Subject: Cordless pool cleaning robot

Hello,

We sell pool equipment to private owners through dealers. More and more of them refuse to handle a cable, so we want a cordless robot that scrubs and vacuums the floor, the walls and the waterline. We plan 10,000 a year.

One charge must give a two-hour run. In that time it should pass over 120 m² of floor and wall about three times. It should draw at least 13 m³/h of water through its filter, catch dust down to 10 microns, and hold 1 kg of wet debris. Owners empty it by hand at the poolside, without tools and without turning it over.

It works down to 3 m, in chlorinated or salt water up to 35 °C, and then dries in full sun. Everything electrical must be protected to IP68. No finger may reach the driven blades of the pump, even while the robot is open for emptying.

One person lifts it out. When it stops at the waterline, the handle must be within reach from the pool's edge. Allow for 160 N in the hand, because it will still be draining. Dry, it may weigh 12 kg at most. Put away, it must fit a shelf space 550 mm wide, 460 mm deep and 240 mm high.

Our aim is a factory cost of 280 euros, packed, without the charger. Tooling has to be paid back within three years.

We mould plastics and assemble in house, and have a small machine shop. Our regular suppliers do sheet metal, castings, extrusions, tube bending, rubber, foam, sintered parts, blow moulding, thermoforming, welding, plating and circuit boards.

Please send us a layout and your reasons for it.

Regards,
Product management, pool division

---

**What has to stay on the wall**

Three passes over 120 m² in two hours are 3 m² a minute. With brushes covering about 0.27 m, that takes 11 m/min. The harder case is the wall, where friction must carry the robot's weight in water. So everything that need not be dry floods, and air and foam cancel most of the rest. I estimate that 6.1 to 7.1 N remain, to be weighed in a tank.

What presses it to the wall? The pump can blow away from the surface. At 15 m³/h (4.2 l/s) through 2,730 mm² of open outlet, the jet leaves at 1.53 m/s and pushes with 4.2 × 1.53 = 6.4 N. At a friction of 0.5 that holds 3.2 N, which is too little. So the side frames reach down to 4 mm above the surface as skirts, and keep the suction under the floor. I estimate another 15 N from that. With 21 N the friction needed is 7.1 / 21 = 0.34.

**Layout: the pump in the middle, a basket on each side**

The jet belongs at the centre, so that it loads both rollers alike. One large basket would push the pump aside. I use two, before and behind a central dry box, and both lift out from above under hinged lids. A bag under the floor would be cheaper, but the owner would have to turn the robot over.

For the drive I compare gears with tracks. From a drive shaft at z = 96 to a roller is √(140² + 55²) = 150 mm, which needs a row of gears at each corner, running in sand. One toothed track a side reaches both rollers and also carries the robot. The rollers are split in the middle with one motor a side, so the robot steers by track speed. The price is a strip 43 mm wide between the sleeves that is not brushed in a straight pass.

**One dry box**

Separate pods for motors, battery and board would each need a seal, with wet cables between them. One box has a single rim seal, three shaft outlets, a button, a socket and two water electrodes. No cable crosses a moving joint. This also serves the cost aim.

The two drives and the pump motor lie in one row: 2 × 110.5 + 42 = 263 mm, between gearbox faces 268 mm apart. The battery lies beneath. Its cells end at z = 62.4 and the pump motor begins at 65.5. That stack sets the height.

At 3 m the box sees 0.03 MPa. Its 3.2 mm wall spans 102 mm, so the bending stress is about 0.5 × 0.03 × 102² / 3.2² = 15 MPa. PP with 30 % glass breaks at about 70 MPa at room temperature, and at about half that when hot or along a weld line. Every box is leak-tested at 0.5 bar from inside, which briefly brings the wall to 25 MPa. The lid then lifts with 305 × 87 × 0.05 = 1,330 N, or 74 N on each of 18 screws. Two domes on the lid hold air high up, and one houses the board.

**Two hours of power**

The pump takes 3 A and the drives 0.35 A each. With the electronics that makes about 95 W at 25.2 V, or 190 Wh. Seven groups of three 2.6 Ah cells would give 197 Wh, and miss the two hours once they had lost 3 % of their capacity. So I take 3.5 Ah cells of the same size, which cost more. At 80 % capacity six groups of three give 181 Wh, which is too little. Seven give 212 Wh, and 265 Wh when new, or 2.8 hours.

The pump motor gives 0.19 N m at 3,000 rpm, 60 W. Pressure (1.5 kPa × 4.2 l/s) and jet need only about 11 W, so simple moulded blades with a 1.5 mm tip gap waste much of it. I accept that for a cheap propeller and a reserve against a loaded filter. The motor's 15 W of heat passes through an aluminium plate and the 3.5 mm lid into the water: 15 × 0.0035 / (0.3 × 0.0063) = 28 K. In 35 °C water that makes 63 °C, above the usual 60 °C limit of lithium-ion cells. With the cells 3 mm below the motor, this needs a hot-water run. The protection module's thermistor lies between the cells there and cuts out at 60 °C, though that may end runs early. So in hot water the pump must be set slower, to at most 15 × 25 / 28 = 13 W of heat, for which 15 m³/h against 13 leaves some room.

**Drive train**

The worst pull is in air, on a step: 160 N of weight, still draining, at a friction of 0.5 gives 40 N a side. At a 41 mm radius and 20:23 teeth, that is 1.4 N m at each drive shaft. The 36 mm gear motors are rated at 3 N m and peak at 4.5. The reserve covers lip seals, turns and jammed twigs. They are brushed motors, which are cheaper to buy and to control, and so serve the cost aim.

At peak the track pulls with 4.5 / 0.0318 = 141 N. With 45 N of preload in each strand, the shaft carries at most 231 N. The stainless shaft is weakest at the 3 mm cross hole in its 8 mm end, 8 mm from the track's middle. It sees 231 × 8 / 18 = 103 MPa in bending and 4,500 / 68 = 66 MPa in shear, or 154 MPa together, against a yield point of about 205 MPa. Fatigue at the hole is still to be worked out. Two 6901 bearings support it. A 3 mm cross pin drives the pulley and sees 4,500 / 8 / 7.1 = 80 MPa in shear. A loose coupling lets the gear motor come out without touching the seal.

The track is TPU without cords. Two idlers a side stretch it by 0.7 %, so there is no tensioner, and a shoe over the drive pulley keeps its teeth in.

The rollers turn on water-lubricated acetal bushes on fixed 12 mm axles of 316 stainless. A moulded roller tube 164.5 mm long with 1° of draft would change by 5.7 mm in diameter, and the brush would run conical. Sawn 63 × 3 PVC pipe is parallel and needs no mould.

**Shell, filter and handle**

At 10,000 a year nearly everything is injection moulded. That asks for about 1° of draft, even walls and few slides. ASA goes where the sun shines, ABS inside, and acetal for most things that slide or spring. Side frame, cheek and side cover are symmetrical, so one mould serves left and right. End panels, catches and baskets serve front and rear. All three shafts share one seal housing. Brackets and heat plate are stamped, and couplings sintered. The hull's seams are lapped, without gaskets, so some water will bypass the filter.

Four bought 5-micron pleat packs give 0.4 m², so water crosses them at only 10 mm/s. Each basket has about 1.2 litres beside its panels.

The handle turns on plain pivots and carries foam, so that it floats forward past the leading roller at the waterline. The grip, lifted in its middle, sees about 160 × 390 / 4 / 1,900 = 8 MPa.

**Assembly and service**

The battery goes into the box first, then on each side the shaft outlet and its gear motor. The leads have 150 mm to spare, so they are plugged in with the lid turned over beside the box. After the leak test come duct, grille and spine. The unit drops into the chassis, baskets and lids follow, and the side frames close the hull. Then come rollers, pulleys, tracks, idlers, cheeks, covers and handle. Spine and box lid give way to the board. A track comes off behind its own arm, side cover and cheek.

**Check against the brief**

- Run time: to be tested. New cells give 2.8 hours at 95 W by calculation. At 80 % capacity they still give 21 × 3.6 × 3.5 × 0.8 = 212 Wh, 11 % above the 190 Wh needed.
- Coverage: 52 rpm on 82 mm rollers gives 13.4 m/min, or 3.7 passes before turns; to be tested.
- Walls and waterline: to be tested. The suction is an estimate, and weight grows as the leading end leaves the water. At a friction of 0.5, 21 N hold 10.5 N, so it may grow by 3.4 N; how far the robot may rise must be worked out from that. The 3.5 Ah cells account for 0.6 N of the weight in water, as each weighs about 3 g more than one of 2.6 Ah.
- Flow: 15 m³/h expected at the pump against 13 through the filter, so at most 2 may bypass it, and less in hot water, where the pump is set slower; to be tested.
- Dust: to be tested. The packs are rated at 5 microns, but the seams let some unfiltered water pass. If it is too much, they need gaskets.
- Debris: 0.5 kg a basket; to be tested with leaves.
- Emptying: met, by hand from above. Catches, lids, baskets and their covers all open without tools.
- Depth and IP68: to be tested.
- Water, 35 °C and sun: materials chosen for it; ageing, motor heat and the battery's heat in the sun to be tested.
- Fingers: to be tested. The bars round the duct leave about 8 mm and the grille's slots under 8 mm. A disc closes the grille's centre, at 4 % of the outlet's area: left open, the hole above the propeller's screw head would be 12.2 mm wide and admit a 12 mm test finger. Slots and bars are to be tried with a child's test finger too.
- Handle: 160 N to be tested at necks and pivots. Reach at the waterline is also to be tested.
- Mass: about 10.5 kg estimated against 12; to be weighed.
- Shelf: met with the handle folded forward, at 484 wide, about 412 deep and 207 high.
- Cost and tooling payback: not costed. Parts, assembly and moulds must be priced before tooling is ordered. Shared moulds, brushed drives, the single box and sawn pipe serve them.

design.py (build123d, millimetres) builds the pieces and their assembly, and ends with product, the parts list, where each made piece names the folder of its shop programs. Its other words: bodies: what moves as one, the first standing still; joins: how the copies of a body hold; joints: a tree, each at 0 in the pose drawn; stops: copies that meet at the end of a range; couples: gears, screws, belts and cables; rolls: how it runs on the floor; cables: drawn only; order: each copy with the way it comes from, and how far; show: about six seconds of the product at work; along: threaded on before the wire is fixed; limbs: a latch, tab or flap that bends as part of its piece; yearly: how many are made in a year; spec: the ratings, loads, sizes and flows of such a product; drives: what moves each axis; tools: tool points with their payload. Part 1 of 3:

FILE: design.py
"""Cordless pool cleaning robot. It stands on the cleaned surface, z = 0; x runs along the rollers, +y is the leading end."""

import functools
import math

from build123d import *


# Mouldings: walls, draft and bosses
WALL = 2.5
THIN = 2
RIB = 1.5
DRAFT = 1
FINE = 0.7  # draft on ribs, in bores and on faces that fit
SLOPE = math.tan(math.radians(DRAFT))
SEAT = 7  # length of a moulded seat that has no draft
BOSS = 7.5  # boss for a 3.5 thread-forming screw
PILOT = 2.8
PILOT_DEPTH = 12
CLEAR = 3.8
SMALL_BOSS = 6  # boss for a 2.9 thread-forming screw
SMALL_PILOT = 2.3
SMALL_CLEAR = 3.2
SMALL_SEAT = 1.8  # under the head of a 2.9 screw
SEAM = 0.5  # gap between covers

# Axes
AXLE_Y = 140
AXLE_Z = 41
DRIVE_Z = 96
IDLER_Y, IDLER_Z = 60, 96.7
PIVOT_Z = 168
REACH = 194  # handle: pivot to grip
HANDLE_TILT = 6  # where its floats hold it on a wall
HANDLE_DROOP = 9.2  # below level, where the grip comes to rest on the cheeks
HANDLE_FORWARD, HANDLE_BACK = -HANDLE_TILT - HANDLE_DROOP, 180 - HANDLE_TILT + HANDLE_DROOP
HINGE_Y, HINGE_Z = 18, 195
LID_SWING, LID_OFF = 108, 60  # open on its stop, and where it lifts off

# Hood: lids and end panels lie on one crowned arch
SKIRT_Z = 86
HOOD_X = 179.5
HOOD_SIDE = (167, 201)  # half length and top at the cheeks
HOOD_MIDDLE = (170, 207)
HOOD_LEAN = 12
HOOD_FULLNESS = 3
LID_EDGE_Z = 160
LIP_Z = 190.15
LID_Y = HINGE_Y - WALL / 2
TRUNNION_D, TRUNNION_FLATS, TRUNNION_L = 7, 5, 6
LEDGE = (3, 2.2)  # under the ends of lids and panels: reach and thickness
LEDGE_INSET, LEDGE_Z = WALL + 0.6, SKIRT_Z + WALL + 0.2
OUTLET_CUT_R = 42
LID_NOTCHES = ((86, 24), (143, 42))  # x and length of the reliefs along the hinge edge
BADGE_Y, BADGE = 99, (92, 44)  # oval recess for the maker's label
VENT_X, VENT_Y, VENT_D, VENT_RIM = 57, 66, 13, 16
VENT_Z, BLEED_D = 200, 3  # floor of the vent's cup, and the hole in it
PAD_Z, PAD = 175, (46, 10)  # finger pad of the catch
PAD_WINDOW, PAD_BACK = (46.7, 10.7), 121.5  # in the lid, and the pad's inmost edge
TONGUE_Y, TONGUE_T, TONGUE_W = (145, 131), 3, 36  # at its root and under the pad: it leans in, so a pull on the lid draws the pad into its window
CATCH_Z, CATCH_SCREW = 98.5, (30, 154.5)
PANEL_SCREW, TOWER_Z = (120, 149), 132

# Spine and outlet
SPINE_Z = 190
SPINE_X, SPINE_Y = HOOD_X + 0.4, 30
SPINE_SCREW_X = 143
POCKET = (28, 11, 6)
GUTTER = (3, 26, 1)  # at each end, against the cheek: width, length and depth
SPINE_RIB = 6
BUTTON_X = 95
PORT_WELL, PORT_D = (54, 30), 23  # room for finger and thumb round the button and the socket's cap
WELL_DRAIN = (8, 4)  # width and height of the slot at the foot of each well
OUTLET_R = 36.5
GRILLE_Z = (185.5, 190.5, 194)  # flange, underside of the bars, top
GRILLE_RINGS = (7, 16.5, 26)
GRILLE_SPOKES = 8
DUCT_R, DUCT_Z = 34.5, 164
DUCT_SCREW = (40, 22)
GUARD_R, GUARD_Z, GUARD_BARS = (37.5, 41.5), 135, 24  # bars round the duct's inlet keep fingers from the propeller
PROP_R, PROP_HUB_R, BLADES = 33, 11, 4
BLADE_RISE, BLADE_T, BLADE_CHORDS = 9, 2, (12, 36)  # chords at root and tip

# Side frame, cheek and side cover
FRAME_X = 180
FRAME_OUT = FRAME_X + WALL
FRAME_Y, FRAME_Z = 97, 4  # lower plate, between the rollers: a skirt that keeps the suction under the floor
SKIRT_Y, SKIRT_R = 112, 42.5  # the skirt reaches under the rollers
FORK_Y, FORK_X, FORK_W = (93, 148), (211, 218), 25  # forks that hold the axles, outside the roller pulleys
SHOE_R, SHOE_Z = 36.8, 116  # it keeps the track's teeth in the drive pulley
FRAME_RIB_Y, FRAME_RIB_Z = (27, 84), 123
CHEEK_X = 215
CHEEK_IN = CHEEK_X - WALL
CHEEK_ROUND = (60, 30)  # how far the cheek draws in, lengthwise and from the top
CHEEK_BAND = (7, 0.5)  # a raised band along the lids' seam: width and height
APRON_Y, APRON_Z = 92, 48
APRON_SCREW = (72, 54)
TOP_SCREW_Z, TOP_SCREW_X = 191, 190
PEDESTAL_Y, PEDESTAL_Z = (60, 96.5), (20, 62)
COVER_X = (210, 240)
COVER_R, COVER_EDGE = 36, 16
COVER_SCREW_Y = 86
FLOAT = ((14, 137), (28, 126), (60, 126), (60, 184))  # half its outline; floats and domes leave about 6.1 to 7.1 N of weight under water

# Handle
ARM_X = 216.5
ARM_R = 22.5
ARM_OUT, ARM_BOW = 242, 1800  # outer face and its radius
CAP_SCREW = 14.5  # beyond each end's centre
CAP_SEAT_X = 233
ARM_DRAIN = (120, 3)  # a hole in the inner face: from the pivot, and diameter
POST_D, JOURNAL_D, JOURNAL_X = 22, 16, 224
NECK_D, NECK_X = 22, 185
GRIP_X = 210
GRIP_SCREW_X = 195
GRIP_ROWS = ((0, 3, 39, 16), (55, 1, 38, 16), (110, -25, 34, 20), (160, -31, 28, 21), (200, -35, 22, 21), (GRIP_X + 2, -32, 19, 19))  # x, inner and outer edge, half thickness
GRIP_SCREWS = ((-GRIP_SCREW_X, 0, 11.5), (0, 21, 6), (GRIP_SCREW_X, 0, 11.5))  # x, y and where the shells meet
GRIP_FLOAT = (100, 182)  # from and to along x
GRIP_VENTS, GRIP_VENT_D = ((60, 30), (92, -8), (191, 16)), 5  # x and y in each half of the lower shell: grip and arms flood and drain through them

# Rollers, from the middle outward
AXLE_D, AXLE_X = 12, 232
BAND_X, BAND_R = 18, 40
TUBE_X, TUBE_D, TUBE_WALL = (21.5, 186), 63, 3  # PVC pipe 63 x 3
KEY_W, KEY_L = 8, 12
SPIGOT_L, TUBE_SEAT = 16, 57.6  # the ends of the pipe are bored to take the spigots
SLEEVE_X, SLEEVE_R = 158, 36
STRETCHED_D = TUBE_D - 1.2  # bore of sleeve and ring, which are stretched over the tube
FINS, FIN_T = 36, (2.4, 1.4)  # count and thickness
RING_X, RING_R = 162.5, 41  # stretched on the tube, the foam stands 0.5 proud of brush and track
FLANGE_TAB = (10, 12)  # width and length of the tab that keys the ring's flange to the brush
FLANGE_R, FLANGE_X = 39.5, 189.5
PULLEY_X = 209
BUSH_D, BUSH_L, BUSH_FLANGE = 16, 7, (20, 1.2)

# Track: teeth and grooves to ISO 17396 T10 inside, lugs outside
PITCH = 10
ROLLER_TEETH, DRIVE_TEETH = 23, 20
TRACK_X = (190, 208)
TRACK_ROOT, TRACK_BACK, TOOTH_H = 0.9, 2.6, 2.5  # from the pitch line
TOOTH_W, GROOVE_W, LUG_W = (5.3, 3.5), (6.6, 4.4), (8, 7)
ROLLER_PITCH_R = ROLLER_TEETH * PITCH / math.tau
DRIVE_PITCH_R = DRIVE_TEETH * PITCH / math.tau
LUG_TOP = AXLE_Z - ROLLER_PITCH_R
IDLER_R, IDLER_BORE, IDLER_X = 19.5, 10, 207
IDLER_FLANGE, IDLER_LEAD = (22.5, 1.8), (1.5, 4)  # the flange keeps the track on, and the cone draws it tight as the idler goes in
IDLER_FOOT, IDLER_CONE = 34, 53  # diameter and half angle of the cone under its journal
TRACK_SET = 2.6  # the idlers press the track in by this much, which stretches it by 0.7 %, to 45 N

# Chassis and baskets
FLOOR_Z = 12
FLOOR_TOP = FLOOR_Z + WALL
WELL_Y = (90, 93)  # inside, at the floor and at the shelf
SHELF_TOP = SKIRT_Z + WALL
SHELF_INSET = WALL + 0.3  # from the outside of the end panels
FRAME_SCREWS = ((45, FLOOR_TOP + 4), (112, SHELF_TOP + 4), (150, SHELF_TOP + 4))  # y and z
INTAKE, INTAKE_AT = (137, 21), (91, 73)
THROAT, THROAT_Z, THROAT_LEAD, LAND = (141.4, 25.4), 34, 4, 2.2  # the basket's chute stands on the land round the throat
DRAINS, DRAIN_W, DRAIN_PITCH = 10, 11, 14  # the bars between them carry the flap against the suction
INLET, INLET_Y = (137, 18), 76  # at the top of the chute
FLAP, FLAP_T = (142, 28), 1.5
FLAP_ROOT, FLAP_LIFT = 10, 60  # where it bends, from the window's middle, and how far the flow lifts it
STUDS, STUD_PITCH, STUD_D, STUD_OFFSET = 3, 55, 3, 12.5
BASKET_X, BASKET_Y, TROUGH_Y = 166, (56, 118), 88
BASKET_Z, STEP_Z = (19.5, 166), 93
CHUTE_X = 18
GUIDE_X, GUIDE_Z, GUIDE_PLAY = 120, (52, 68), 0.6  # ribs in the well that lead a basket onto its throat: straight, and then a ramp
END_GUIDE_Y, END_GUIDE_Z = 79, (62, 125, 160)  # and those on the side frames
LATCH_X, LATCH_W, LATCH_L, LATCH_T = 80, 20, 11, 1.6  # the cover's four latches, on the long sides
LATCH_LEDGE, BARB = 1.5, 1.2
COVER_SKIRT = 6
BAIL, BAIL_Z, FINGER_HOLE = (90, 4), 195.5, (70, 18)
PANEL, PANEL_X, PANEL_Z, PANEL_BACK = (160, 70, 22), 80.1, 130.1, 1.5  # filter panels, two in a basket
PLEATS, MEDIUM_T = 39, 0.3
WINDOW, WINDOW_PITCH, WINDOW_Z = (48, 52), 51.5, 126

# Motor box
BOX_WALL = 3.2
BOX_IN, BOX_CORNER = (146.2, 37.5), 5
BOX_Z, RIM_Z = 22, 127
BOX_FLOOR = BOX_Z + BOX_WALL
RIM, RIM_T = (163.5, 54.5), 4.5
CORD, CORD_AT, GROOVE = 3, (152.5, 43.5, 9), (4, 2.3)
BOX_SCREWS = [(x, y) for x in range(-156, 157, 52) for y in (-50, 50)] + [(x, y) for x in (-159.5, 159.5) for y in (-30, 30)]
BOX_FEET = [(x, y) for x in (-124, 124) for y in (-16, 16)]
MIDDLE_FOOT = (20, 0)
OUTLET_X, GEAR_X = 147, 134  # the drive outlets' datum, and the face of the gearbox
BRACKET_W, BRACKET_T, BRACKET_TOP = (68, 36), 2, 20  # width at its foot and at its top; top above the axis
BRACKET_Z, BRACKET_HEEL, BRACKET_SCREW = 72, 110.5, (126, 27)
LID_TOP = RIM_Z + 3.5
DOME, DOME_X, DOME_WALL = (96, 85), 103.5, 3  # two air domes: they stiffen the lid and keep the robot upright, and one holds the board
PORT_Z = 178.5  # top of the domes, with the charging socket and the button
PORT_GLAND = (19.8, 1.15)  # for O-ring 16 x 1.5
BAYONET_Z = (5, 7)  # the lugs on the socket
ELECTRODE_GLAND = (9.8, 1.15)  # for O-ring 6 x 1.5
HEAT_PLATE, HEAT_PLATE_T = (110, 72), 1.5  # it passes the pump motor's 15 W through the lid to the water
PUMP_Z = RIM_Z - HEAT_PLATE_T
ELECTRODES = ((132, 16), (-132, -16))  # one on top of each dome, where the water runs off first

# Shaft outlets, with one seal housing for all three; heights from the outlet's datum, which on the pump is the motor's face
SEAT_T, SEAT_H, SEAT_D = 3.5, 13.5, 46
GLAND_D, GLAND_H, SPIGOT_D = 41, 3.2, 37  # for O-ring 37 x 2.5
HOUSING_PCD, HOUSING_T, NOSE_D = 56, 3, 30.6
BEARING = (12, 24, 6)  # 6901, two on each drive shaft
BEARING_SEAT, SHAFT_D = BEARING[1] + 0.01, BEARING[0] + 0.005  # H7 and k5
BEARINGS_AT, SHAFT_COLLAR_D = (14, 24), 14.5
RETAINER_D = (20.6, 23.9)  # a ring on the box keeps the bearings against the housing's shoulder
SEAL_D, SEAL_W, SEAL_AT, HOUSING_END = 22, 7, 31.5, 39
DRIVE_SHAFT, PUMP_SHAFT, SEAL_LEAD = (10, 8), (8, 6), 20  # under the lip and at the end; the lip rides up a cone between them
SHAFT_FROM, SHAFT_END = 8, 56
TANG_D, TANG_T, TANG_TO = 11.6, 5, 13.6
COUPLING_D, COUPLING_H, COUPLING_PLAY = 17, (-7.4, 7.2, 13.2), 0.6  # an Oldham coupling: its back, the floor of its slot and its front
COUPLING_FIT = 0.1  # over the flats and over the tang
PIN_AT, PIN = 44, (3, 16)
HUB_FROM = 41
END_TAP = 6.2

# Bought motors
MOTOR_BOSS, MOTOR_PCD, MOTOR_TAP, MOTOR_CLEAR = (22, 2.5), 28, 7, 3.3
MOTOR_SHAFT, MOTOR_FLATS = (8, 20), (6, 15)
GEARBOX, CAN, ENCODER = (36, 39.5), (35.8, 57), (32, 14)
MOTOR_PLUG = 20.5  # from the axis
PUMP_MOTOR = (42, 60)
TAG_EYE, TAG_T = 15.75, 0.4  # solder tag M6: from the screw to the eye, and thickness

# Battery of 7 x 3 cells, and board
CELL, CELLS, CELL_PITCH = (18.4, 65), 21, 19.8
CELL_X, CELL_Z = -(CELLS - 1) * CELL_PITCH / 4, 36.1  # the pack lies in the middle
ROW_RISE = CELL_PITCH * math.sqrt(3) / 2
HOLDER_T, HOLDER_R = 8, 10.9
HOLDER_POSTS, HOLDER_LEGS = (2, 9, 11, 18), (5, 15)  # the cells beside which the two holders meet, and those under their legs
STRIP_T, STRIP_R = 0.3, 5
PAD_T = 7  # squeezed to 5
BMS, BMS_X, DESICCANT_X = (60, 40, 8), -54, 45
BOARD, BOARD_Z, BOARD_T = (66, 70), 150, 1.6  # it hangs in the right dome, its sockets toward the open side
BOARD_HOLES, BOARD_R = (57, 61), 3
SOCKETS = {"battery": (-26, -13, 270), "pump": (-26, 11, 90), "pump sensors": (-14, 30, 0), "charge": (0, 30, 0), "right drive": (14.5, 30, 0),
           "left drive": (-13, -30, 0), "button": (4, -30, 0), "water": (16, -30, 0)}  # on the board: x, y and turn

UP = (Align.CENTER, Align.CENTER, Align.MIN)
CUT = Mode.SUBTRACT


def level(z):
    return Plane.XY.offset(z)


def both(x, y):
    """A place and its mirror image in x."""
    return [(-x, y), (x, y)]


def four(x, y):
    return both(x, y) + both(x, -y)


def peg(d, z0, z1, at=((0, 0),), mode=Mode.ADD, draft=DRAFT, on=Plane.XY):
    """Rounds of diameter d at z0 that run to z1 and narrow by their draft."""
    high = abs(z1 - z0)
    with Locations(*[on.location * Location((x, y, z0), (0 if z1 > z0 else 180, 0, 0)) for x, y in at]):
        if draft:
            Cone(d / 2, d / 2 - high * math.tan(math.radians(draft)), high, align=UP, mode=mode)
        else:
            Cylinder(d / 2, high, align=UP, mode=mode)


def bore(d, z0, z1, at=((0, 0),), on=Plane.XY):
    """Parallel holes from z0 to z1."""
    peg(d, z0, z1, at, CUT, 0, on)


def pad(size, z0, z1, at=((0, 0),), r=0, mode=Mode.ADD, draft=DRAFT, turn=0, on=Plane.XY):
    """Blocks of that size at z0 that run to z1 and narrow by their draft; r rounds the upright corners."""
    with BuildSketch(on.offset(z0)) as outline:
        with Locations(*at):
            RectangleRounded(*size, r, rotation=turn) if r else Rectangle(*size, rotation=turn)
    extrude(outline.sketch, amount=abs(z1 - z0), dir=on.z_dir * (1 if z1 > z0 else -1), taper=draft, mode=mode)


def lead_in(d, z, way, size=0.5, at=((0, 0),), on=Plane.XY):
    """Chamfers the mouth at z of holes that run that way, 1 or -1."""
    peg(d + 2 * size, z, z + way * size, at, CUT, 45, on)


def polar(r, count, start=0):
    return [(r * math.cos(math.radians(start + 360 * k / count)), r * math.sin(math.radians(start + 360 * k / count))) for k in range(count)]


def spokes(r0, r1, count, z0, z1, start=0, thick=RIB):
    """Radial ribs that stand on z0."""
    for k, spot in enumerate(polar((r0 + r1) / 2, count, start)):
        pad((r1 - r0, thick + 0.3), z0, z1, [spot], draft=FINE, turn=start + 360 * k / count)


def turned(*points, mode=Mode.ADD):
    """Revolves an outline of (radius, z) about Z."""
    with BuildSketch(Plane.XZ) as outline:
        Polygon(*points, align=None)
    revolve(outline.sketch, Axis.Z, mode=mode)


def arch(plane, middle, half, foot, top, lean=HOOD_LEAN, fullness=HOOD_FULLNESS, below=0):
    """A full arch that stands on foot and leans in from there; below carries it on under the foot."""
    points = []
    for k in range(13):
        way = math.pi * k / 12
        reach = (abs(math.cos(way)) ** fullness + abs(math.sin(way)) ** fullness) ** (-1 / fullness)
        rise = reach * math.sin(way)
        points.append((middle + (half - lean * rise) * reach * math.cos(way), foot + (top - foot) * rise))
    with BuildSketch(plane) as section:
        with BuildLine():
            Spline(*points, tangents=[Vector(-lean, way * (top - foot)).normalized() for way in (1, -1)], tangent_scalars=(1, 1))
            skirt = [(middle - half, foot - below), (middle + half, foot - below)] if below else []
            Polyline(points[-1], *skirt, points[0])
        make_face()
    return section.sketch.face()


@functools.cache
def hood(inset=0):
    """The body under lids and end panels, inset from their outside."""
    rows = ((-FRAME_X - 2, HOOD_SIDE), (0, HOOD_MIDDLE), (FRAME_X + 2, HOOD_SIDE))
    with BuildPart() as body:
        loft([arch(Plane.YZ.offset(x), 0, half - inset, SKIRT_Z, top - inset, below=10) for x, (half, top) in rows])
    return body.part


def ledge_arch(plane, inset=0):
    """The curve on which lids and end panels close at each side."""
    return arch(plane, 0, HOOD_SIDE[0] - LEDGE_INSET - inset, SKIRT_Z, HOOD_SIDE[1] - LEDGE_INSET - inset)


@functools.cache
def hood_room():
    """The room under lids and end panels; it leaves them a land at each side, which lies on the side frame's ledge."""
    with BuildPart() as room:
        add(hood(WALL))
        with BuildPart(mode=CUT):
            pad((20, 400), LEDGE_Z, 220, both(FRAME_X - LEDGE[0] + 9.5, 0), draft=-FINE)
            extrude(ledge_arch(Plane.YZ, -0.05), amount=2 * FRAME_X, both=True, mode=CUT)
    return room.part


@functools.cache
def cheek_body(inset=0):
    """The cheek's rounded body; Z is the robot's x."""
    sections = []
    for turn in [math.radians(6 + 12.5 * k) for k in range(7)]:
        start, end = math.radians(6), math.radians(81)
        out = (math.sin(turn) - math.sin(start)) / (math.sin(end) - math.sin(start))
        drawn = (math.cos(start) - math.cos(turn)) / (math.cos(start) - math.cos(end))
        half = HOOD_SIDE[0] - inset * math.cos(turn) - CHEEK_ROUND[0] * drawn - inset * 0.5 * drawn
        top = HOOD_SIDE[1] - inset * math.cos(turn) - CHEEK_ROUND[1] * drawn
        first = FRAME_X - 0.2 * max(inset, 0)
        sections.append(arch(level(first + (CHEEK_X - inset - first) * out), 0, half, SKIRT_Z, top, below=5 + inset))
    with BuildPart() as body:
        loft(sections)
    return body.part


def grip_row(x):
    """Inner edge, outer edge and half thickness of the grip at x, on a smooth curve through GRIP_ROWS."""
    rows = [(-r[0], *r[1:]) for r in GRIP_ROWS[:0:-1]] + list(GRIP_ROWS)
    rates = [[(v - u) / (b[0] - a[0]) for u, v in zip(a, b)] for a, b in zip(rows, rows[1:])]
    slopes = [rates[0], *([2 * p * q / (p + q) if p * q > 0 else 0 for p, q in zip(a, b)] for a, b in zip(rates, rates[1:])), rates[-1]]
    k = max(i for i in range(len(rows) - 1) if rows[i][0] <= x + 1e-6)
    span = rows[k + 1][0] - rows[k][0]
    t = (x - rows[k][0]) / span
    blend = zip(rows[k], rows[k + 1], slopes[k], slopes[k + 1])
    return [(1 + 2 * t) * (1 - t) ** 2 * a + t * (1 - t) ** 2 * span * p + t * t * (3 - 2 * t) * b + t * t * (t - 1) * span * q for a, b, p, q in blend][1:]


@functools.cache
def grip_body(inset=0):
    """One half of the grip, above its parting plane."""
    sections = []
    for k in range(-11, 12):
        x = GRIP_ROWS[-1][0] * k / 11
        inner, outer, high = grip_row(x)
        sections.append(arch(Plane.YZ.offset(x), (inner + outer) / 2, (outer - inner) / 2 - inset, 0, high - inset, 1.5, 2.7, 2 + inset))
    with BuildPart() as body:
        loft(sections)
        with BuildSketch(Plane.XZ):
            end = GRIP_X - inset
            Polygon((-end, -inset), (end, -inset), (end - 0.5, 13), (end - 6, 25), (6 - end, 25), (0.5 - end, 13), align=None)
        extrude(amount=60, both=True, mode=Mode.INTERSECT)
    return body.part


def bow(z):
    """All that lies inside the arm's bowed face, whose crown is at z."""
    with BuildPart() as drum:
        with Locations(Location((REACH / 2, 0, ARM_OUT - ARM_BOW), (90, 0, 0))):
            Cylinder(ARM_BOW - ARM_OUT + z, 4 * ARM_R)
    return drum.part


# The track's wheels in the order of its run, as (y, z, pitch radius); an idler bends it the other way
TRACK_WHEELS = ((AXLE_Y, AXLE_Z, ROLLER_PITCH_R), (IDLER_Y, IDLER_Z, TRACK_SET - IDLER_R - LUG_TOP), (0, DRIVE_Z, DRIVE_PITCH_R), (-IDLER_Y, IDLER_Z, TRACK_SET - IDLER_R - LUG_TOP), (-AXLE_Y, AXLE_Z, ROLLER_PITCH_R))


@functools.cache
def track_bends():
    """For each wheel: its centre, radius, the heading on arrival, the turn on it, and the straight that follows."""
    runs = []
    for (y0, z0, r0), (y1, z1, r1) in zip(TRACK_WHEELS, TRACK_WHEELS[1:] + TRACK_WHEELS[:1]):
        apart = math.hypot(y1 - y0, z1 - z0)
        runs.append((math.atan2(z1 - z0, y1 - y0) - math.asin((r1 - r0) / apart), math.sqrt(apart**2 - (r1 - r0) ** 2)))
    return [(y, z, r, runs[k - 1][0], math.copysign((math.copysign(1, r) * (runs[k][0] - runs[k - 1][0])) % math.tau, r), runs[k][1]) for k, (y, z, r) in enumerate(TRACK_WHEELS)]


TRACK_LENGTH = sum(r * turn + straight for _, _, r, _, turn, straight in track_bends())
TRACK_TEETH = round(TRACK_LENGTH / PITCH)


def on_track(s, out=0):
    """The place s along the pitch line and out from it, and the heading there."""
    for y, z, r, heading, turn, straight in track_bends():
        if s <= r * turn + straight + 1e-6:
            heading += min(s, r * turn) / r
            on = max(s - r * turn, 0)
            return y + (r + out) * math.sin(heading) + on * math.cos(heading), z - (r + out) * math.cos(heading) + on * math.sin(heading), math.degrees(heading)
        s -= r * turn + straight


def track_outline(out):
    """The area inside a line that runs out from the pitch line."""
    s = 0
    with BuildSketch() as area:
        with BuildLine():
            for _, _, r, _, turn, straight in track_bends():
                ThreePointArc(*[on_track(s + r * turn * f, out)[:2] for f in (0, 0.5, 1)])
                Line(on_track(s + r * turn, out)[:2], on_track(s + r * turn + straight, out)[:2])
                s += r * turn + straight
        make_face()
    return area.sketch


def mesh_angle(wheel):
    """The angle of a groove of that wheel which holds a tooth of the track."""
    bends = track_bends()
    middle = sum(r * turn + straight for _, _, r, _, turn, straight in bends[:wheel]) + bends[wheel][2] * bends[wheel][4] / 2
    step = TRACK_LENGTH / TRACK_TEETH
    return on_track(round(middle / step) * step)[2] - 90


def toothed_rim(teeth, z0, z1):
    """A rim with T10 grooves, standing on z0."""
    r = teeth * PITCH / math.tau - TRACK_ROOT
    deep = TOOTH_H + 0.2
    peg(2 * r, z0, z1, draft=FINE)
    peg(2 * (r - deep - 1.6), z1, z0, mode=CUT, draft=FINE)
    with BuildSketch(level(z0)) as grooves:
        with PolarLocations(r, teeth):
            Polygon((-deep, -GROOVE_W[1] / 2), (0.3, -GROOVE_W[0] / 2), (0.3, GROOVE_W[0] / 2), (-deep, GROOVE_W[1] / 2), align=None)
    extrude(grooves.sketch, amount=z1 - z0, taper=-FINE, mode=CUT)


def cell_at(k):
    """x and z of cell k in the pack's two staggered rows."""
    return CELL_X + k * CELL_PITCH / 2, CELL_Z + ROW_RISE * (k % 2)


def shaft_seat(on):
    """The seat for a seal housing on the outside of a wall; the plane is the outlet's datum."""
    screws = polar(HOUSING_PCD / 2, 4, 45)
    peg(SEAT_D, 1.5, SEAT_H, on=on)
    peg(BOSS + 0.4, 1.5, SEAT_H, screws, on=on)
    for k, spot in enumerate(polar(SEAT_D / 2 + 0.5, 4, 45)):
        pad((5, 3), 1.5, SEAT_H, [spot], turn=45 + 90 * k, on=on)
    peg(SPIGOT_D + 0.5, SEAT_H, SEAT_T, mode=CUT, on=on)
    bore(GLAND_D, SEAT_H - GLAND_H, SEAT_H, on=on)
    lead_in(GLAND_D, SEAT_H, -1, on=on)
    bore(PILOT, SEAT_H, SEAT_H - 10.6, screws, on=on)


def cored_posts(at, back, foot, top):
    """Tall screw posts that stand on a wall from back to foot, and are cored through it."""
    peg(BOSS + 1.4 + (top - foot) * SLOPE, foot, top, at)
    peg(5, back, top - PILOT_DEPTH - 2, at, CUT)
    bore(PILOT, top, top - PILOT_DEPTH + 0.3, at)


def shaft_end(track, end):
    """The outline of a shaft from its seal's track outward."""
    cone = (track - end) / 2 / math.tan(math.radians(SEAL_LEAD))
    return (track / 2, HOUSING_END), (end / 2, HOUSING_END + cone), (end / 2, SHAFT_END - 0.5), (end / 2 - 0.5, SHAFT_END), (0, SHAFT_END)


def shaft_end_holes():
    bore(4, SHAFT_END, SHAFT_END - END_TAP)  # M4
    bore(3.3, SHAFT_END, SHAFT_END - END_TAP - 1.2)
    bore(PIN[0], -PIN[1], PIN[1], [(0, PIN_AT)], Plane.YZ)


def shaft_hub(d):
    """A hub that sits over a shaft's cross pin."""
    peg(d, HUB_FROM, SHAFT_END + 0.2)


def shaft_hub_bore(d):
    bore(d + 0.1, SHAFT_END - SEAT, SHAFT_END + 1)
    peg(d + 0.1, SHAFT_END - SEAT, HUB_FROM, mode=CUT, draft=-FINE)
    pad((PIN[1] + 0.6, PIN[0] + 0.2), HUB_FROM, PIN_AT + PIN[0] / 2, mode=CUT)
    lead_in(d + 0.3, HUB_FROM, 1)


def studs(x, y):
    """The studs of the flap over a window there."""
    return [(x + STUD_PITCH * (k - STUDS // 2), y - math.copysign(STUD_OFFSET, y)) for k in range(STUDS)]


def basket_draft(z):
    """How far a basket's walls have drawn in at the height z."""
    return (BASKET_Z[1] - z) * SLOPE


# ---- Shell


@functools.cache
def lid_blank():
    """What both lids share: skin, lip, trunnions and the window for the catch."""
    with BuildPart() as lid:
        add(hood())
        with BuildPart(mode=CUT):
            add(hood_room())
            pad((400, 2 * (LID_Y + WALL)), LIP_Z, 220, mode=CUT, draft=-FINE)
            peg(2 * (OUTLET_CUT_R + WALL), LIP_Z, 220, mode=CUT, draft=-FINE)
            pad((10, 2 * HINGE_Y + TRUNNION_D + 0.2), LIP_Z, 220, both(HOOD_X + 1, 0), mode=CUT, draft=-FINE)
            for x, length in LID_NOTCHES:
                pad((length + 2 * WALL, 2 * (LID_Y + 2.5 + WALL)), LIP_Z, 220, both(x, 0), 4, CUT, -FINE)
        with BuildSketch(level(LID_EDGE_Z)):
            with Locations((0, LID_Y + 100)):
                Rectangle(2 * HOOD_X, 200)
        extrude(amount=60, taper=FINE, mode=Mode.INTERSECT)
        peg(2 * OUTLET_CUT_R, 210, LIP_Z - 1, mode=CUT, draft=FINE)
        for x, length in LID_NOTCHES:
            pad((length, 2 * (LID_Y + 2.5)), 210, LIP_Z - 1, both(x, 0), 1.5, CUT, FINE)
        for way in (1, -1):
            with BuildSketch(Plane.YZ.offset(way * (HOOD_X - 4))):
                with Locations((HINGE_Y, HINGE_Z)):
                    Circle(TRUNNION_D / 2)
                    Rectangle(2 * TRUNNION_D, TRUNNION_FLATS, mode=Mode.INTERSECT)
            extrude(amount=way * (TRUNNION_L + 4))
        with BuildSketch(Plane.XZ.offset(-PAD_BACK)):
            with Locations((0, PAD_Z)):
                SlotOverall(*PAD_WINDOW)
        extrude(amount=-40, mode=CUT)
    return lid.part


def make_front_lid():
    with BuildPart() as lid:
        add(lid_blank())
        with BuildPart(mode=CUT):
            with BuildSketch(level(PAD_Z)):
                with Locations((0, BADGE_Y)):
                    Ellipse(BADGE[0] / 2, BADGE[1] / 2)
            extrude(amount=40)
            add(hood(0.8), mode=CUT)
    return lid.part


def make_rear_lid():
    vents = both(VENT_X, VENT_Y)  # they let the air out as it sinks
    with BuildPart() as lid:
        add(lid_blank())
        with BuildPart():
            peg(VENT_D + 3.4, VENT_Z - THIN, 220, vents, draft=-DRAFT)
            add(hood(WALL / 2), mode=Mode.INTERSECT)
        peg(VENT_D, VENT_Z, 220, vents, CUT, -DRAFT)
        with BuildPart(mode=CUT):
            peg(VENT_RIM, VENT_Z, 220, vents, draft=-DRAFT)
            add(hood(0.6), mode=CUT)
        bore(BLEED_D, LIP_Z, VENT_Z, vents)
    return lid.part


def make_end_panel():
    with BuildPart() as panel:
        add(hood())
        with BuildPart(mode=CUT):
            add(hood_room())
            peg(BOSS - 0.7, TOWER_Z, LID_EDGE_Z, both(*PANEL_SCREW), CUT, -FINE)
        pad((2 * HOOD_X, 100), SKIRT_Z, LID_EDGE_Z, [(0, 150)], mode=Mode.INTERSECT, draft=FINE)
        bore(PILOT, TOWER_Z, TOWER_Z + PILOT_DEPTH, both(*PANEL_SCREW))
        with BuildPart(mode=CUT):
            peg(PILOT - 0.1, TOWER_Z + PILOT_DEPTH - 1, LID_EDGE_Z, both(*PANEL_SCREW), draft=FINE)
            add(hood(WALL - 0.2), mode=Mode.INTERSECT)
    return panel.part


CATCH_BACK = ((TONGUE_Y[0], CATCH_Z), (TONGUE_Y[0], CATCH_Z + 5), (TONGUE_Y[1], PAD_Z - PAD[1] / 2 - 0.2), (PAD_BACK, PAD_Z + PAD[1] / 2 + 0.2))


def make_catch():
    root, knee, neck, top = CATCH_BACK
    with BuildPart() as catch:
        with BuildSketch(Plane.XZ.offset(-PAD_BACK)):
            with Locations((0, PAD_Z)):
                SlotOverall(PAD[0] + 0.4, PAD[1] + 0.4)
        extrude(amount=-26, taper=FINE)
        add(hood(-0.5), mode=Mode.INTERSECT)
        with BuildPart(mode=CUT):
            with BuildSketch(Plane.XZ.offset(-PAD_BACK)):
                with Locations((0, PAD_Z)):
                    SlotOverall(PAD[0] - 3.2, PAD[1] - 3.2)
            extrude(amount=-26, taper=FINE)
            add(hood(1.5), mode=Mode.INTERSECT)
        with BuildSketch(Plane.YZ):  # the tongue, eased at its root
            Polygon(root, (root[0] + TONGUE_T + 2, root[1] + 2.5), (knee[0] + TONGUE_T, knee[1]), (neck[0] + TONGUE_T, neck[1]), (neck[0] + TONGUE_T, neck[1] + 1), (neck[0] - 1, neck[1] + 1), neck, knee, align=None)
        extrude(amount=TONGUE_W / 2, both=True)
        with BuildSketch(Plane.YZ):
            Polygon(neck, top, (top[0] - 5, top[1]), (top[0] - 5, neck[1]), align=None)
        extrude(amount=PAD[0], both=True, mode=CUT)
        pad((2 * CATCH_SCREW[0] + 14, 3), -root[0], -CATCH_SCREW[1] - 6, [(0, CATCH_Z + 1.5)], draft=FINE, on=Plane.XZ)
        with BuildSketch(level(CATCH_Z - 1)):
            with Locations(*both(CATCH_SCREW[0], CATCH_SCREW[1] + 5)):
                SlotCenterToCenter(10, CLEAR, rotation=90)
        extrude(amount=5, mode=CUT)
    return catch.part


def hinge_slots():
    """A half-open lid lifts out through these, by the flats of its trunnions; on its stop the trunnions lie across them."""
    (y, z), = polar(5, 1, LID_OFF)
    with BuildPart() as slots:
        for way in (1, -1):
            pad((10, TRUNNION_FLATS + 0.5), FRAME_X - 1, FRAME_X + TRUNNION_L, [(way * (HINGE_Y + y), HINGE_Z + z)], draft=FINE, turn=way * LID_OFF)
    return slots.part


def make_cheek():
    """X is the robot's y, Y its z and Z its x, as on all side pieces."""
    screw, hinges = [(0, TOP_SCREW_Z)], both(HINGE_Y, HINGE_Z)
    with BuildPart() as cheek:
        add(cheek_body())
        with BuildPart():
            add(cheek_body(-CHEEK_BAND[1]))
            pad((400, 500), FRAME_X - 1, FRAME_X + CHEEK_BAND[0], mode=Mode.INTERSECT, draft=0)
        with BuildPart(mode=CUT):
            add(cheek_body(WALL))
            peg(11, TOP_SCREW_X, CHEEK_X + 1, screw, CUT, -DRAFT)
            peg(TRUNNION_D + 4, FRAME_X - 1, CHEEK_X + 1, hinges, CUT, -DRAFT)
        pad((400, 200), FRAME_X - 5, CHEEK_X + 5, [(0, SKIRT_Z + 100 - 0.2)], mode=Mode.INTERSECT, draft=FINE)
        with BuildSketch(level(CHEEK_IN)):
            with Locations((0, (APRON_Z + SKIRT_Z + 6) / 2)):
                RectangleRounded(2 * APRON_Y, SKIRT_Z + 6 - APRON_Z, 4)
        extrude(amount=WALL)
        bore(CLEAR, CHEEK_IN, CHEEK_X, both(*APRON_SCREW))
        bore(SMALL_CLEAR, TOP_SCREW_X, CHEEK_X, screw)
        peg(7.4, CHEEK_X, TOP_SCREW_X + SMALL_SEAT, screw, CUT)
        bore(TRUNNION_D + 0.3, FRAME_X - 1, FRAME_X + TRUNNION_L, hinges)
        with BuildPart(mode=CUT):
            peg(TRUNNION_D + 0.2, FRAME_X, CHEEK_X, hinges)
            add(cheek_body(WALL - 0.2), mode=Mode.INTERSECT)
        lead_in(TRUNNION_D + 0.3, FRAME_X, 1, at=hinges)
        add(hinge_slots(), mode=CUT)
        bore(POST_D + 0.1, CHEEK_IN - 10, CHEEK_X, [(0, PIVOT_Z)])  # it carries the handle's post
    return cheek.part


def make_side_cover():
    rim, out = COVER_X
    screws, axles = both(COVER_SCREW_Y, AXLE_Z), both(AXLE_Y, AXLE_Z)
    seat, fork = AXLE_X + 0.6 - SEAT, FORK_X[0] + WALL + 0.5
    with BuildPart() as cover:
        for inset, mode in ((0, Mode.ADD), (WALL, CUT)):
            with BuildPart(mode=mode) as dish:
                with BuildSketch(level(rim)):
                    with Locations((0, AXLE_Z)):
                        SlotCenterToCenter(2 * AXLE_Y, 2 * (COVER_R - inset))
                extrude(amount=out - rim - inset, taper=3)
                fillet(dish.edges().group_by(Axis.Z)[-1], COVER_EDGE - inset)
        peg(AXLE_D + 5, out - 1, fork, axles, draft=FINE)
        peg(13, out - 1, CHEEK_IN, screws)
        for y in (-1, 1):
            pad((AXLE_Y - COVER_SCREW_Y - 10, 2), out - 1, fork, [(y * (AXLE_Y + COVER_SCREW_Y - 1) / 2, AXLE_Z)], draft=FINE)
        pad((2 * COVER_SCREW_Y - 10, 2), out - 1, CHEEK_IN, [(0, AXLE_Z)], draft=FINE)
        pad((2, 18), out - 1, CHEEK_IN, both(COVER_SCREW_Y, AXLE_Z - 13), draft=FINE)
        bore(AXLE_D + 0.2, seat, seat + SEAT, axles)
        peg(AXLE_D + 0.2, seat, rim, axles, CUT, -FINE)
        peg(AXLE_D - 1.8, AXLE_X, out - WALL, axles, CUT)
        lead_in(AXLE_D + 0.5, fork, 1, at=axles)
        peg(8.2, out, CHEEK_IN + WALL, screws, CUT)
        bore(CLEAR, CHEEK_IN, out, screws)
        pad((2 * APRON_Y + 2, 30), rim, CHEEK_X + SEAM, [(0, AXLE_Z + COVER_R)], mode=CUT)
    return cover.part


def well_drains():
    """The wells run empty over the domes through these, so no water stands round the socket when its cap comes off."""
    (wide, high), y = WELL_DRAIN, PORT_WELL[1] / 2
    with BuildPart() as slots:
        pad((wide, 10), PORT_Z, PORT_Z + high, [(-BUTTON_X, y), (BUTTON_X, -y)], draft=5)
    return slots.part


def make_spine():
    under = SPINE_Z - WALL
    pockets, ports = both(SPINE_SCREW_X, 0), both(BUTTON_X, 0)
    with BuildPart() as spine:
        with BuildSketch(level(under)):
            Rectangle(2 * SPINE_X, 2 * SPINE_Y)
            Circle(OUTLET_CUT_R + 10)
        extrude(amount=WALL)
        for x in (-1, 1):
            pad((HOOD_X - 58, THIN), under, under - SPINE_RIB, [(x * (HOOD_X + 54) / 2, y * (SPINE_Y - 1.5)) for y in (-1, 1)])
        pad((POCKET[0] + 2 * THIN, POCKET[1] + 2 * THIN), under, under - POCKET[2], pockets, 3)
        pad(POCKET[:2], SPINE_Z, SPINE_Z - POCKET[2], pockets, 1.5, CUT)
        bore(CLEAR, under - POCKET[2], SPINE_Z, pockets)
        pad([v + 2 * THIN for v in PORT_WELL], under, PORT_Z, ports, 14)  # the wells stand on the domes
        pad(PORT_WELL, SPINE_Z, PORT_Z + THIN, ports, 12, CUT)
        bore(PORT_D, PORT_Z, SPINE_Z, ports)
        add(well_drains(), mode=CUT)
        bore(2 * OUTLET_R + 0.4, under, SPINE_Z)
        pad((2 * GUTTER[0], GUTTER[1]), SPINE_Z, SPINE_Z - GUTTER[2], both(SPINE_X, 0), mode=CUT)
    return spine.part


def make_outlet_grille():
    flange, under, top = GRILLE_Z
    with BuildPart() as grille:
        turned((DUCT_R, flange), (OUTLET_R + 2.5, flange), (OUTLET_R + 2.5, flange + THIN), (OUTLET_R, flange + THIN), (OUTLET_R - 0.2, top - 0.6), (OUTLET_R - 0.8, top), (DUCT_R - 0.2, top))
        for r in GRILLE_RINGS:
            turned((r - 0.9, under), (r + 0.9, under), (r + 0.8, top), (r - 0.8, top))
        spokes(GRILLE_RINGS[0], DUCT_R + 0.5, GRILLE_SPOKES, under, top)
        peg(2 * GRILLE_RINGS[0], under, under + THIN)  # this disc keeps fingers out of the middle
        pad((4, 5), flange, flange + THIN, [(OUTLET_R + 3.5, 0)])  # tab for the gate
    return grille.part


# ---- Handle


def make_arm(drilled=True):
    """X runs from the pivot to the grip."""
    floor = ARM_X + WALL
    screws = [(-CAP_SCREW, 0), (REACH + CAP_SCREW, 0)]
    with BuildPart() as arm:
        for inset, mode in ((0, Mode.ADD), (WALL, CUT)):
            with BuildPart(mode=mode) as tray:
                with BuildSketch(level(ARM_OUT)):
                    with Locations((REACH / 2, 0)):
                        SlotCenterToCenter(REACH, 2 * (ARM_R - inset))
                extrude(amount=ARM_X + inset - ARM_OUT, taper=1.5)
                fillet(tray.edges().group_by(Axis.Z)[0], 3.5 - inset)
        add(bow(ARM_OUT - WALL), mode=Mode.INTERSECT)
        peg(JOURNAL_D + 4.5, floor, JOURNAL_X - 0.3)
        peg(SMALL_BOSS, floor, CAP_SEAT_X, screws)
        for x in (REACH / 4, REACH / 2, REACH * 3 / 4):
            pad((RIB + 0.3, 2 * ARM_R - 4), floor - 1, floor + 10, [(x, 0)], draft=FINE)
        peg(NECK_D, ARM_X, NECK_X, [(REACH, 0)], draft=FINE)
        peg(NECK_D - 2 * WALL, floor, NECK_X, [(REACH, 0)], CUT, FINE)
        bore(JOURNAL_D + 0.3, ARM_X, JOURNAL_X)
        lead_in(JOURNAL_D + 0.3, ARM_X, 1)
        bore(SMALL_PILOT, CAP_SEAT_X, floor, screws)
        bore(ARM_DRAIN[1], ARM_X, floor, [(ARM_DRAIN[0], 0)])
        if drilled:
            bore(BOSS, -NECK_D, NECK_D, [(REACH, GRIP_SCREW_X)], Plane.XZ)
    return arm.part


def make_arm_cap():
    screws = [(-CAP_SCREW, 0), (REACH + CAP_SCREW, 0)]
    with BuildPart() as cap:
        with BuildSketch(level(CAP_SEAT_X)):
            with Locations((REACH / 2, 0)):
                SlotCenterToCenter(REACH, 2 * (ARM_R - 0.8))
        extrude(amount=ARM_OUT + 1 - CAP_SEAT_X, taper=3)
        add(bow(ARM_OUT), mode=Mode.INTERSECT)
        fillet(cap.faces().sort_by(Axis.Z)[-1].edges(), 1.5)
        with BuildPart(mode=CUT):
            add(bow(ARM_OUT - WALL))
            peg(9, CAP_SEAT_X, ARM_OUT, screws, CUT, -DRAFT)
        peg(6.2, ARM_OUT, CAP_SEAT_X + SMALL_SEAT, screws, CUT)
        bore(SMALL_CLEAR, CAP_SEAT_X, ARM_OUT, screws)
    return cap.part


def grip_ribs(upper):
    with BuildPart() as ribs:
        for x, y, meet in GRIP_SCREWS:
            peg(11 if upper else BOSS - 0.4, meet if upper else 0, 30, [(x, y)], draft=-FINE)
        pad((RIB, 100), 1, 30, both(GRIP_FLOAT[0] - RIB / 2, 0) + both(GRIP_FLOAT[1] + RIB / 2, 0), draft=-FINE)
    return ribs.part


def grip_holes(upper):
    with BuildPart() as holes:
        for way in (1, -1):
            peg(NECK_D + 0.2, way * (GRIP_X - 6), way * (GRIP_X + 1), draft=0, on=Plane.YZ)
        for x, y, meet in GRIP_SCREWS:
            if upper:
                peg(8, 25, meet + WALL, [(x, y)])
                peg(CLEAR, meet, meet + WALL, [(x, y)], draft=0)
            else:
                peg(PILOT, -meet, PILOT_DEPTH - meet, [(x, y)], draft=0)
                peg(3.4, PILOT_DEPTH + 1.5 - meet, 25, [(x, y)], draft=-DRAFT)  # cores the boss from behind
    return holes.part


def grip_shell(upper):
    """A shell of the grip, open toward -Z. The upper one has the screws' cups, the lower one their bosses."""
    with BuildPart() as shell:
        add(grip_body())
        with BuildPart(mode=CUT):
            add(grip_body(WALL))
            add(grip_ribs(upper), mode=CUT)
        if not upper:
            with BuildPart():
                for x, y, meet in GRIP_SCREWS:
                    peg(BOSS - 0.4, 0, -meet, [(x, y)], draft=FINE)
            bore(GRIP_VENT_D, 0, 25, [spot for x, y in GRIP_VENTS for spot in both(x, y)])
        add(grip_holes(upper), mode=CUT)
    return shell.part


def make_upper_grip():
    return grip_shell(True)


def make_lower_grip():
    return grip_shell(False)


def make_grip_float():
    """It fills the grip between two ribs."""
    sections = []
    for k in range(5):
        x = GRIP_FLOAT[0] + (GRIP_FLOAT[1] - GRIP_FLOAT[0]) * k / 4
        inner, outer, high = grip_row(x)
        sections.append(arch(Plane.YZ.offset(x), (inner + outer) / 2, (outer - inner) / 2 - WALL, 0, high - WALL, 1.5, 2.7))
    with BuildPart() as block:
        loft(sections)
        with BuildSketch(Plane.XZ):
            Polygon((GRIP_FLOAT[0] + 0.1, -1), (GRIP_FLOAT[1] - 0.1, -1), (GRIP_FLOAT[1] - 0.6, 25), (GRIP_FLOAT[0] + 0.6, 25), align=None)
        extrude(amount=60, both=True, mode=Mode.INTERSECT)
        mirror(about=Plane.XY)
    return block.part


def make_side_float():
    """It is pushed over the handle's post, and lies in the cheek above the track."""
    with BuildPart() as block:
        with BuildSketch(level(FRAME_OUT)):
            Polygon(*FLOAT, *[(-y, z) for y, z in FLOAT[::-1]], align=None)
        extrude(amount=CHEEK_IN - FRAME_OUT, taper=2)
        add(cheek_body(WALL + 0.5), mode=Mode.INTERSECT)
        peg(POST_D + 0.3, FRAME_OUT, CHEEK_X, [(0, PIVOT_Z)], CUT)
    return block.part


# ---- Chassis and running gear


def well_guides():
    """Ribs before and behind each basket's trough, with a step for it to stand on."""
    (straight, top), foot, base = GUIDE_Z, BASKET_Z[0], FLOOR_TOP - 1
    near, far = BASKET_Y[0] + basket_draft(straight) - GUIDE_PLAY, TROUGH_Y + 1 + basket_draft(STEP_Z) - basket_draft(straight) + GUIDE_PLAY
    with BuildPart() as ribs:
        with BuildSketch(Plane.YZ):
            Polygon((near - 11, base), (near + 2.6, base), (near + 2.5, foot), (near + 0.4, foot), (near, straight), (near - 8, top), (near - 10, top), align=None)
            Polygon((far - 2.6, base), (WELL_Y[0] + 1, base), (WELL_Y[1], top), (far, straight), (far - 0.4, foot), (far - 2.5, foot), align=None)
            mirror(about=Plane.YZ)
        extrude(amount=FRAME_X, both=True)
        pad((WALL, 4 * WELL_Y[0]), base, top + 1, both(GUIDE_X, 0), mode=Mode.INTERSECT, draft=FINE)
    return ribs.part


def make_chassis():
    x, y = INTAKE_AT
    intakes = [(x, y), (-x, -y)]
    drains = [(way * (DRAIN_PITCH * (k - (DRAINS - 1) / 2) - x), way * y) for way in (1, -1) for k in range(DRAINS)]
    side, middle = HOOD_SIDE[0] - SHELF_INSET, HOOD_MIDDLE[0] - SHELF_INSET
    with BuildPart() as chassis:
        with BuildSketch(Plane.YZ) as section:
            inside = [(WELL_Y[0], FLOOR_TOP), (WELL_Y[1], SHELF_TOP), (middle + 1, SHELF_TOP)]
            outside = [(middle + 1, SKIRT_Z), (WELL_Y[1] + WALL, SKIRT_Z), (WELL_Y[0] + WALL, FLOOR_Z)]
            half = inside + outside
            Polygon(*half, *[(-a, b) for a, b in half[::-1]], align=None)
            fillet([v for v in section.vertices() if v.Y < FLOOR_Z + 1], 4)
            fillet([v for v in section.vertices() if abs(v.Y - FLOOR_TOP) < 0.1 and abs(v.X) < WELL_Y[0] + 0.1], 1.5)
        extrude(amount=FRAME_X, both=True)
        with BuildSketch():  # the shelves follow the end panels, so that the pump draws through the intakes
            with BuildLine():
                for way in (1, -1):
                    ThreePointArc((-FRAME_X - 2, way * side), (0, way * middle), (FRAME_X + 2, way * side))
                    Line((way * (FRAME_X + 2), -side), (way * (FRAME_X + 2), side))
            make_face()
        extrude(amount=TOWER_Z, mode=Mode.INTERSECT)
        pad((THIN, 2 * WELL_Y[0] + 3), FLOOR_TOP - 1, BASKET_Z[0], [(0, 0), *both(BASKET_X - 4, 0)])
        add(well_guides())
        pad([v + 2 * LAND for v in THROAT], FLOOR_TOP, BASKET_Z[0], intakes, 3)
        pad(THROAT, FLOOR_TOP, THROAT_Z - THROAT_LEAD, intakes, 3, draft=FINE)
        pad([v - 0.4 for v in THROAT], THROAT_Z - THROAT_LEAD, THROAT_Z, intakes, 2.8, draft=15)
        pad(INTAKE, FLOOR_Z, THROAT_Z, intakes, 1.5, CUT, FINE)
        pad((DRAIN_W, INLET[1]), FLOOR_Z, FLOOR_TOP, drains, 2, CUT, 0)
        bore(STUD_D + 0.1, FLOOR_Z, FLOOR_TOP, studs(-x, y) + studs(x, -y))
        bore(CLEAR, FLOOR_Z, FLOOR_TOP, BOX_FEET)
        peg(15, SHELF_TOP, TOWER_Z, four(*PANEL_SCREW), draft=1.5)
        peg(10.6, SKIRT_Z, TOWER_Z - WALL, four(*PANEL_SCREW), CUT, 1.5)
        bore(CLEAR, TOWER_Z - WALL, TOWER_Z, four(*PANEL_SCREW))
        peg(BOSS, SHELF_TOP, CATCH_Z, four(*CATCH_SCREW))
        bore(PILOT, CATCH_Z, CATCH_Z - 10.7, four(*CATCH_SCREW))
        for y, z in FRAME_SCREWS:
            with BuildSketch(Plane.YZ.offset(FRAME_X - PILOT_DEPTH - 1), Plane.YZ.offset(-FRAME_X)):
                with Locations(*both(y, z)):
                    Circle(3.4)
                    Polygon((-3.5, -5), (3.5, -5), (3.4, 0), (-3.4, 0), align=None)
            extrude(amount=PILOT_DEPTH + 1)
            for way in (1, -1):
                bore(PILOT, way * FRAME_X, way * (FRAME_X - PILOT_DEPTH + 0.8), both(y, z), Plane.YZ)
    return chassis.part


def fork_room():
    """All that the two forks cover, from the side frame's plate outward."""
    with BuildPart() as room:
        pad((FORK_Y[1] - FORK_Y[0], FORK_W), FRAME_OUT, FORK_X[1], both(sum(FORK_Y) / 2, AXLE_Z), draft=FINE)
    return room.part

def forks():
    """Each reaches from a pedestal past a roller pulley; the track draws the axle into its slot."""
    web, slot = FORK_X[0] + WALL, AXLE_D + 0.3
    with BuildPart() as pair:
        add(fork_room())
        with BuildSketch(Plane.XZ):
            Polygon((FRAME_Y, FRAME_OUT), (2 * AXLE_Y, FRAME_OUT), (2 * AXLE_Y, FORK_X[0]), (FRAME_Y + 0.4, FORK_X[0]), align=None)
            mirror(about=Plane.YZ)
        extrude(amount=-SKIRT_Z, mode=CUT)
        pad((4 * AXLE_Y, FORK_W - 5), web, FORK_X[1], [(0, AXLE_Z)], mode=CUT, draft=-DRAFT)
        with BuildSketch(level(FORK_X[0])):
            with Locations((AXLE_Y + slot, AXLE_Z)):
                SlotCenterToCenter(2 * slot, slot)
            with Locations((FORK_Y[1], AXLE_Z)):
                Polygon((-3, -slot / 2), (0, -slot / 2 - 1.5), (0, slot / 2 + 1.5), (-3, slot / 2), align=None)
            mirror(about=Plane.YZ)
        extrude(amount=WALL, mode=CUT)
    return pair.part


def end_guides():
    """Ribs inside the side frame that centre the baskets lengthwise."""
    foot, straight, top = END_GUIDE_Z
    with BuildPart() as ribs:
        with BuildSketch(Plane.YZ):
            Polygon((foot - 1, FRAME_X), *[(z, BASKET_X - basket_draft(z) + GUIDE_PLAY) for z in (foot, straight)], (top, FRAME_X), align=None)
        extrude(amount=FRAME_Y, both=True)
        pad((THIN, 4 * top), FRAME_X, BASKET_X - 5, both(END_GUIDE_Y, 0), mode=Mode.INTERSECT, draft=FINE)
    return ribs.part


def make_side_frame():
    idlers, pivot, drive = both(IDLER_Y, IDLER_Z), [(0, PIVOT_Z)], [(0, DRIVE_Z)]
    pedestals = both(sum(PEDESTAL_Y) / 2, sum(PEDESTAL_Z) / 2)
    size = (PEDESTAL_Y[1] - PEDESTAL_Y[0], PEDESTAL_Z[1] - PEDESTAL_Z[0])
    screws = both(COVER_SCREW_Y, AXLE_Z) + both(*APRON_SCREW)
    with BuildPart() as frame:
        with BuildSketch(level(FRAME_X)):
            add(arch(Plane.XY, 0, HOOD_SIDE[0] - WALL - 0.9, SKIRT_Z, HOOD_SIDE[1] - WALL - 0.7))
            with Locations((0, (FRAME_Z + SKIRT_Z + 10) / 2)):
                Rectangle(2 * FRAME_Y, SKIRT_Z + 10 - FRAME_Z)
            with Locations((0, FRAME_Z + 12)):
                RectangleRounded(2 * SKIRT_Y, 24, 2)
            with Locations(*both(AXLE_Y, AXLE_Z)):
                Circle(SKIRT_R, mode=CUT)
            with Locations(*both(HINGE_Y, HINGE_Z + 3)):
                SlotCenterToCenter(6, TRUNNION_D + 4.8, rotation=90, mode=CUT)
        extrude(amount=WALL)
        with BuildSketch(level(FRAME_X)):  # lids and end panels close on this ledge
            add(ledge_arch(Plane.XY))
            add(ledge_arch(Plane.XY, LEDGE[1]), mode=CUT)
            with Locations((0, SKIRT_Z)):
                Rectangle(400, 2 * (LEDGE_Z - SKIRT_Z), mode=CUT)
                Rectangle(2 * SPINE_Y + 1, 400, mode=CUT)
        extrude(amount=-LEDGE[0])
        add(end_guides())
        pad(size, FRAME_OUT, CHEEK_IN, pedestals, 5)
        add(forks())
        pad((size[0] - 2 * WALL + 0.1, size[1] - 2 * WALL + 0.1), FRAME_X, CHEEK_IN - WALL, pedestals, 2.5, CUT)
        peg(BOSS, CHEEK_IN - 1, CHEEK_IN - PILOT_DEPTH, screws)
        bore(PILOT, CHEEK_IN, CHEEK_IN - PILOT_DEPTH, screws)
        pad((2 * PEDESTAL_Y[0] + 3, 2), FRAME_OUT, FRAME_OUT + 18, [(0, 28), (0, 52)], draft=FINE)
        pad((FRAME_RIB_Y[1] - FRAME_RIB_Y[0], 2), FRAME_OUT, FRAME_OUT + 5, both(sum(FRAME_RIB_Y) / 2, FRAME_RIB_Z), draft=FINE)
        with BuildPart():  # the shoe
            peg(2 * (SHOE_R + WALL), FRAME_OUT, IDLER_X, drive, draft=FINE)
            peg(2 * SHOE_R, FRAME_OUT, IDLER_X, drive, CUT, -FINE)
            pad((4 * SHOE_R, 2 * SHOE_R), FRAME_OUT, IDLER_X, [(0, SHOE_Z + SHOE_R)], mode=Mode.INTERSECT, draft=FINE)
        peg(IDLER_FOOT, FRAME_OUT, TRACK_X[0] - 0.3, idlers, draft=IDLER_CONE)
        peg(IDLER_BORE, TRACK_X[0] - 0.3, IDLER_X + 0.3, idlers, draft=FINE)
        peg(IDLER_FOOT - 2, FRAME_X, TRACK_X[0] - 3, idlers, CUT, IDLER_CONE)
        peg(5.4, FRAME_X, IDLER_X - PILOT_DEPTH, idlers, CUT)
        bore(PILOT, IDLER_X + 1, IDLER_X - PILOT_DEPTH, idlers)
        peg(POST_D + 0.8, FRAME_OUT, ARM_X - 0.3, pivot)
        peg(POST_D - 4.2, FRAME_X, ARM_X - 0.3 - WALL, pivot, CUT)
        peg(JOURNAL_D, ARM_X - 1, JOURNAL_X, pivot, draft=FINE)
        peg(JOURNAL_D - 4, JOURNAL_X, ARM_X - 0.3, pivot, CUT)
        peg(8.4, ARM_X - 1, JOURNAL_X, pivot)
        peg(8.4, ARM_X - 1, JOURNAL_X - 13, pivot)
        bore(3.3, JOURNAL_X, JOURNAL_X - 13, pivot)
        peg(SMALL_BOSS, FRAME_OUT, TOP_SCREW_X, [(0, TOP_SCREW_Z)])
        bore(SMALL_PILOT, TOP_SCREW_X, FRAME_X, [(0, TOP_SCREW_Z)])
        bore(NOSE_D - 0.3, FRAME_X, FRAME_OUT, drive)  # the seal housing locates here, before the box is screwed down
        lead_in(NOSE_D - 0.3, FRAME_X, 1, at=drive)
        bore(CLEAR, FRAME_X, FRAME_OUT, [spot for y, z in FRAME_SCREWS for spot in both(y, z)])
    return frame.part


def make_track():
    step = TRACK_LENGTH / TRACK_TEETH
    places = [Location(on_track(k * step)[:2], on_track(k * step)[2]) for k in range(TRACK_TEETH)]
    lug = math.sqrt((ROLLER_PITCH_R + LUG_TOP) ** 2 - (LUG_W[1] / 2) ** 2) - ROLLER_PITCH_R
    with BuildPart() as track:
        with BuildSketch(level(TRACK_X[0])):
            add(track_outline(TRACK_BACK))
            add(track_outline(-TRACK_ROOT), mode=CUT)
            with Locations(*places):
                Polygon((-TOOTH_W[0] / 2, TRACK_ROOT - 0.4), (TOOTH_W[0] / 2, TRACK_ROOT - 0.4), (TOOTH_W[1] / 2, TRACK_ROOT + TOOTH_H), (-TOOTH_W[1] / 2, TRACK_ROOT + TOOTH_H), align=None)
            with Locations(*[Location(on_track((k + 0.5) * step)[:2], on_track((k + 0.5) * step)[2]) for k in range(TRACK_TEETH)]):
                Polygon((-LUG_W[1] / 2, -lug), (LUG_W[1] / 2, -lug), (LUG_W[0] / 2, 0.4 - TRACK_BACK), (-LUG_W[0] / 2, 0.4 - TRACK_BACK), align=None)
        extrude(amount=TRACK_X[1] - TRACK_X[0])
    return track.part


def tube_spigot(z, way):
    """A keyed spigot that slips into the roller tube's end at z; the forks keep the roller together."""
    d = TUBE_SEAT
    peg(d - 0.3, z, z + way * SPIGOT_L, draft=FINE)
    pad((3, KEY_W - 0.3), z, z + way * (KEY_L - KEY_W / 2), [(d / 2 + 0.6, 0)], draft=FINE)
    peg(d - 2 * WALL, z + way * SPIGOT_L, z, mode=CUT, draft=FINE)


def make_roller_pulley():
    with BuildPart() as pulley:
        peg(2 * FLANGE_R, TUBE_X[1], FLANGE_X)
        toothed_rim(ROLLER_TEETH, FLANGE_X, PULLEY_X)
        tube_spigot(TUBE_X[1], -1)
        peg(BUSH_D + 5.4, FLANGE_X, PULLEY_X, draft=FINE)
        spokes(BUSH_D / 2 + 1, ROLLER_PITCH_R - 4.6, 6, FLANGE_X, PULLEY_X - 3, 30)
        peg(BUSH_D + 0.15, PULLEY_X, PULLEY_X - BUSH_L, mode=CUT, draft=0)
        peg(BUSH_D + 0.15, PULLEY_X - BUSH_L, TUBE_X[1], mode=CUT)
        lead_in(BUSH_D + 0.15, PULLEY_X, -1)
        bore(8, TUBE_X[1], FLANGE_X, polar(18, 6))  # the tube floods and drains here
    return pulley.part


def make_roller_hub():
    face = TUBE_X[0] - THIN
    with BuildPart() as hub:
        peg(2 * SLEEVE_R, TUBE_X[0], face)
        tube_spigot(TUBE_X[0], 1)
        peg(BUSH_D + 5, TUBE_X[0], face + BUSH_L, draft=FINE)
        spokes(BUSH_D / 2 + 1, TUBE_D / 2 - TUBE_WALL - 1.5, 6, TUBE_X[0], face + BUSH_L - 2, 30)
        bore(BUSH_D + 0.15, face, face + BUSH_L)
        lead_in(BUSH_D + 0.15, face, 1)
        bore(8, face, TUBE_X[0], polar(18, 6))
    return hub.part
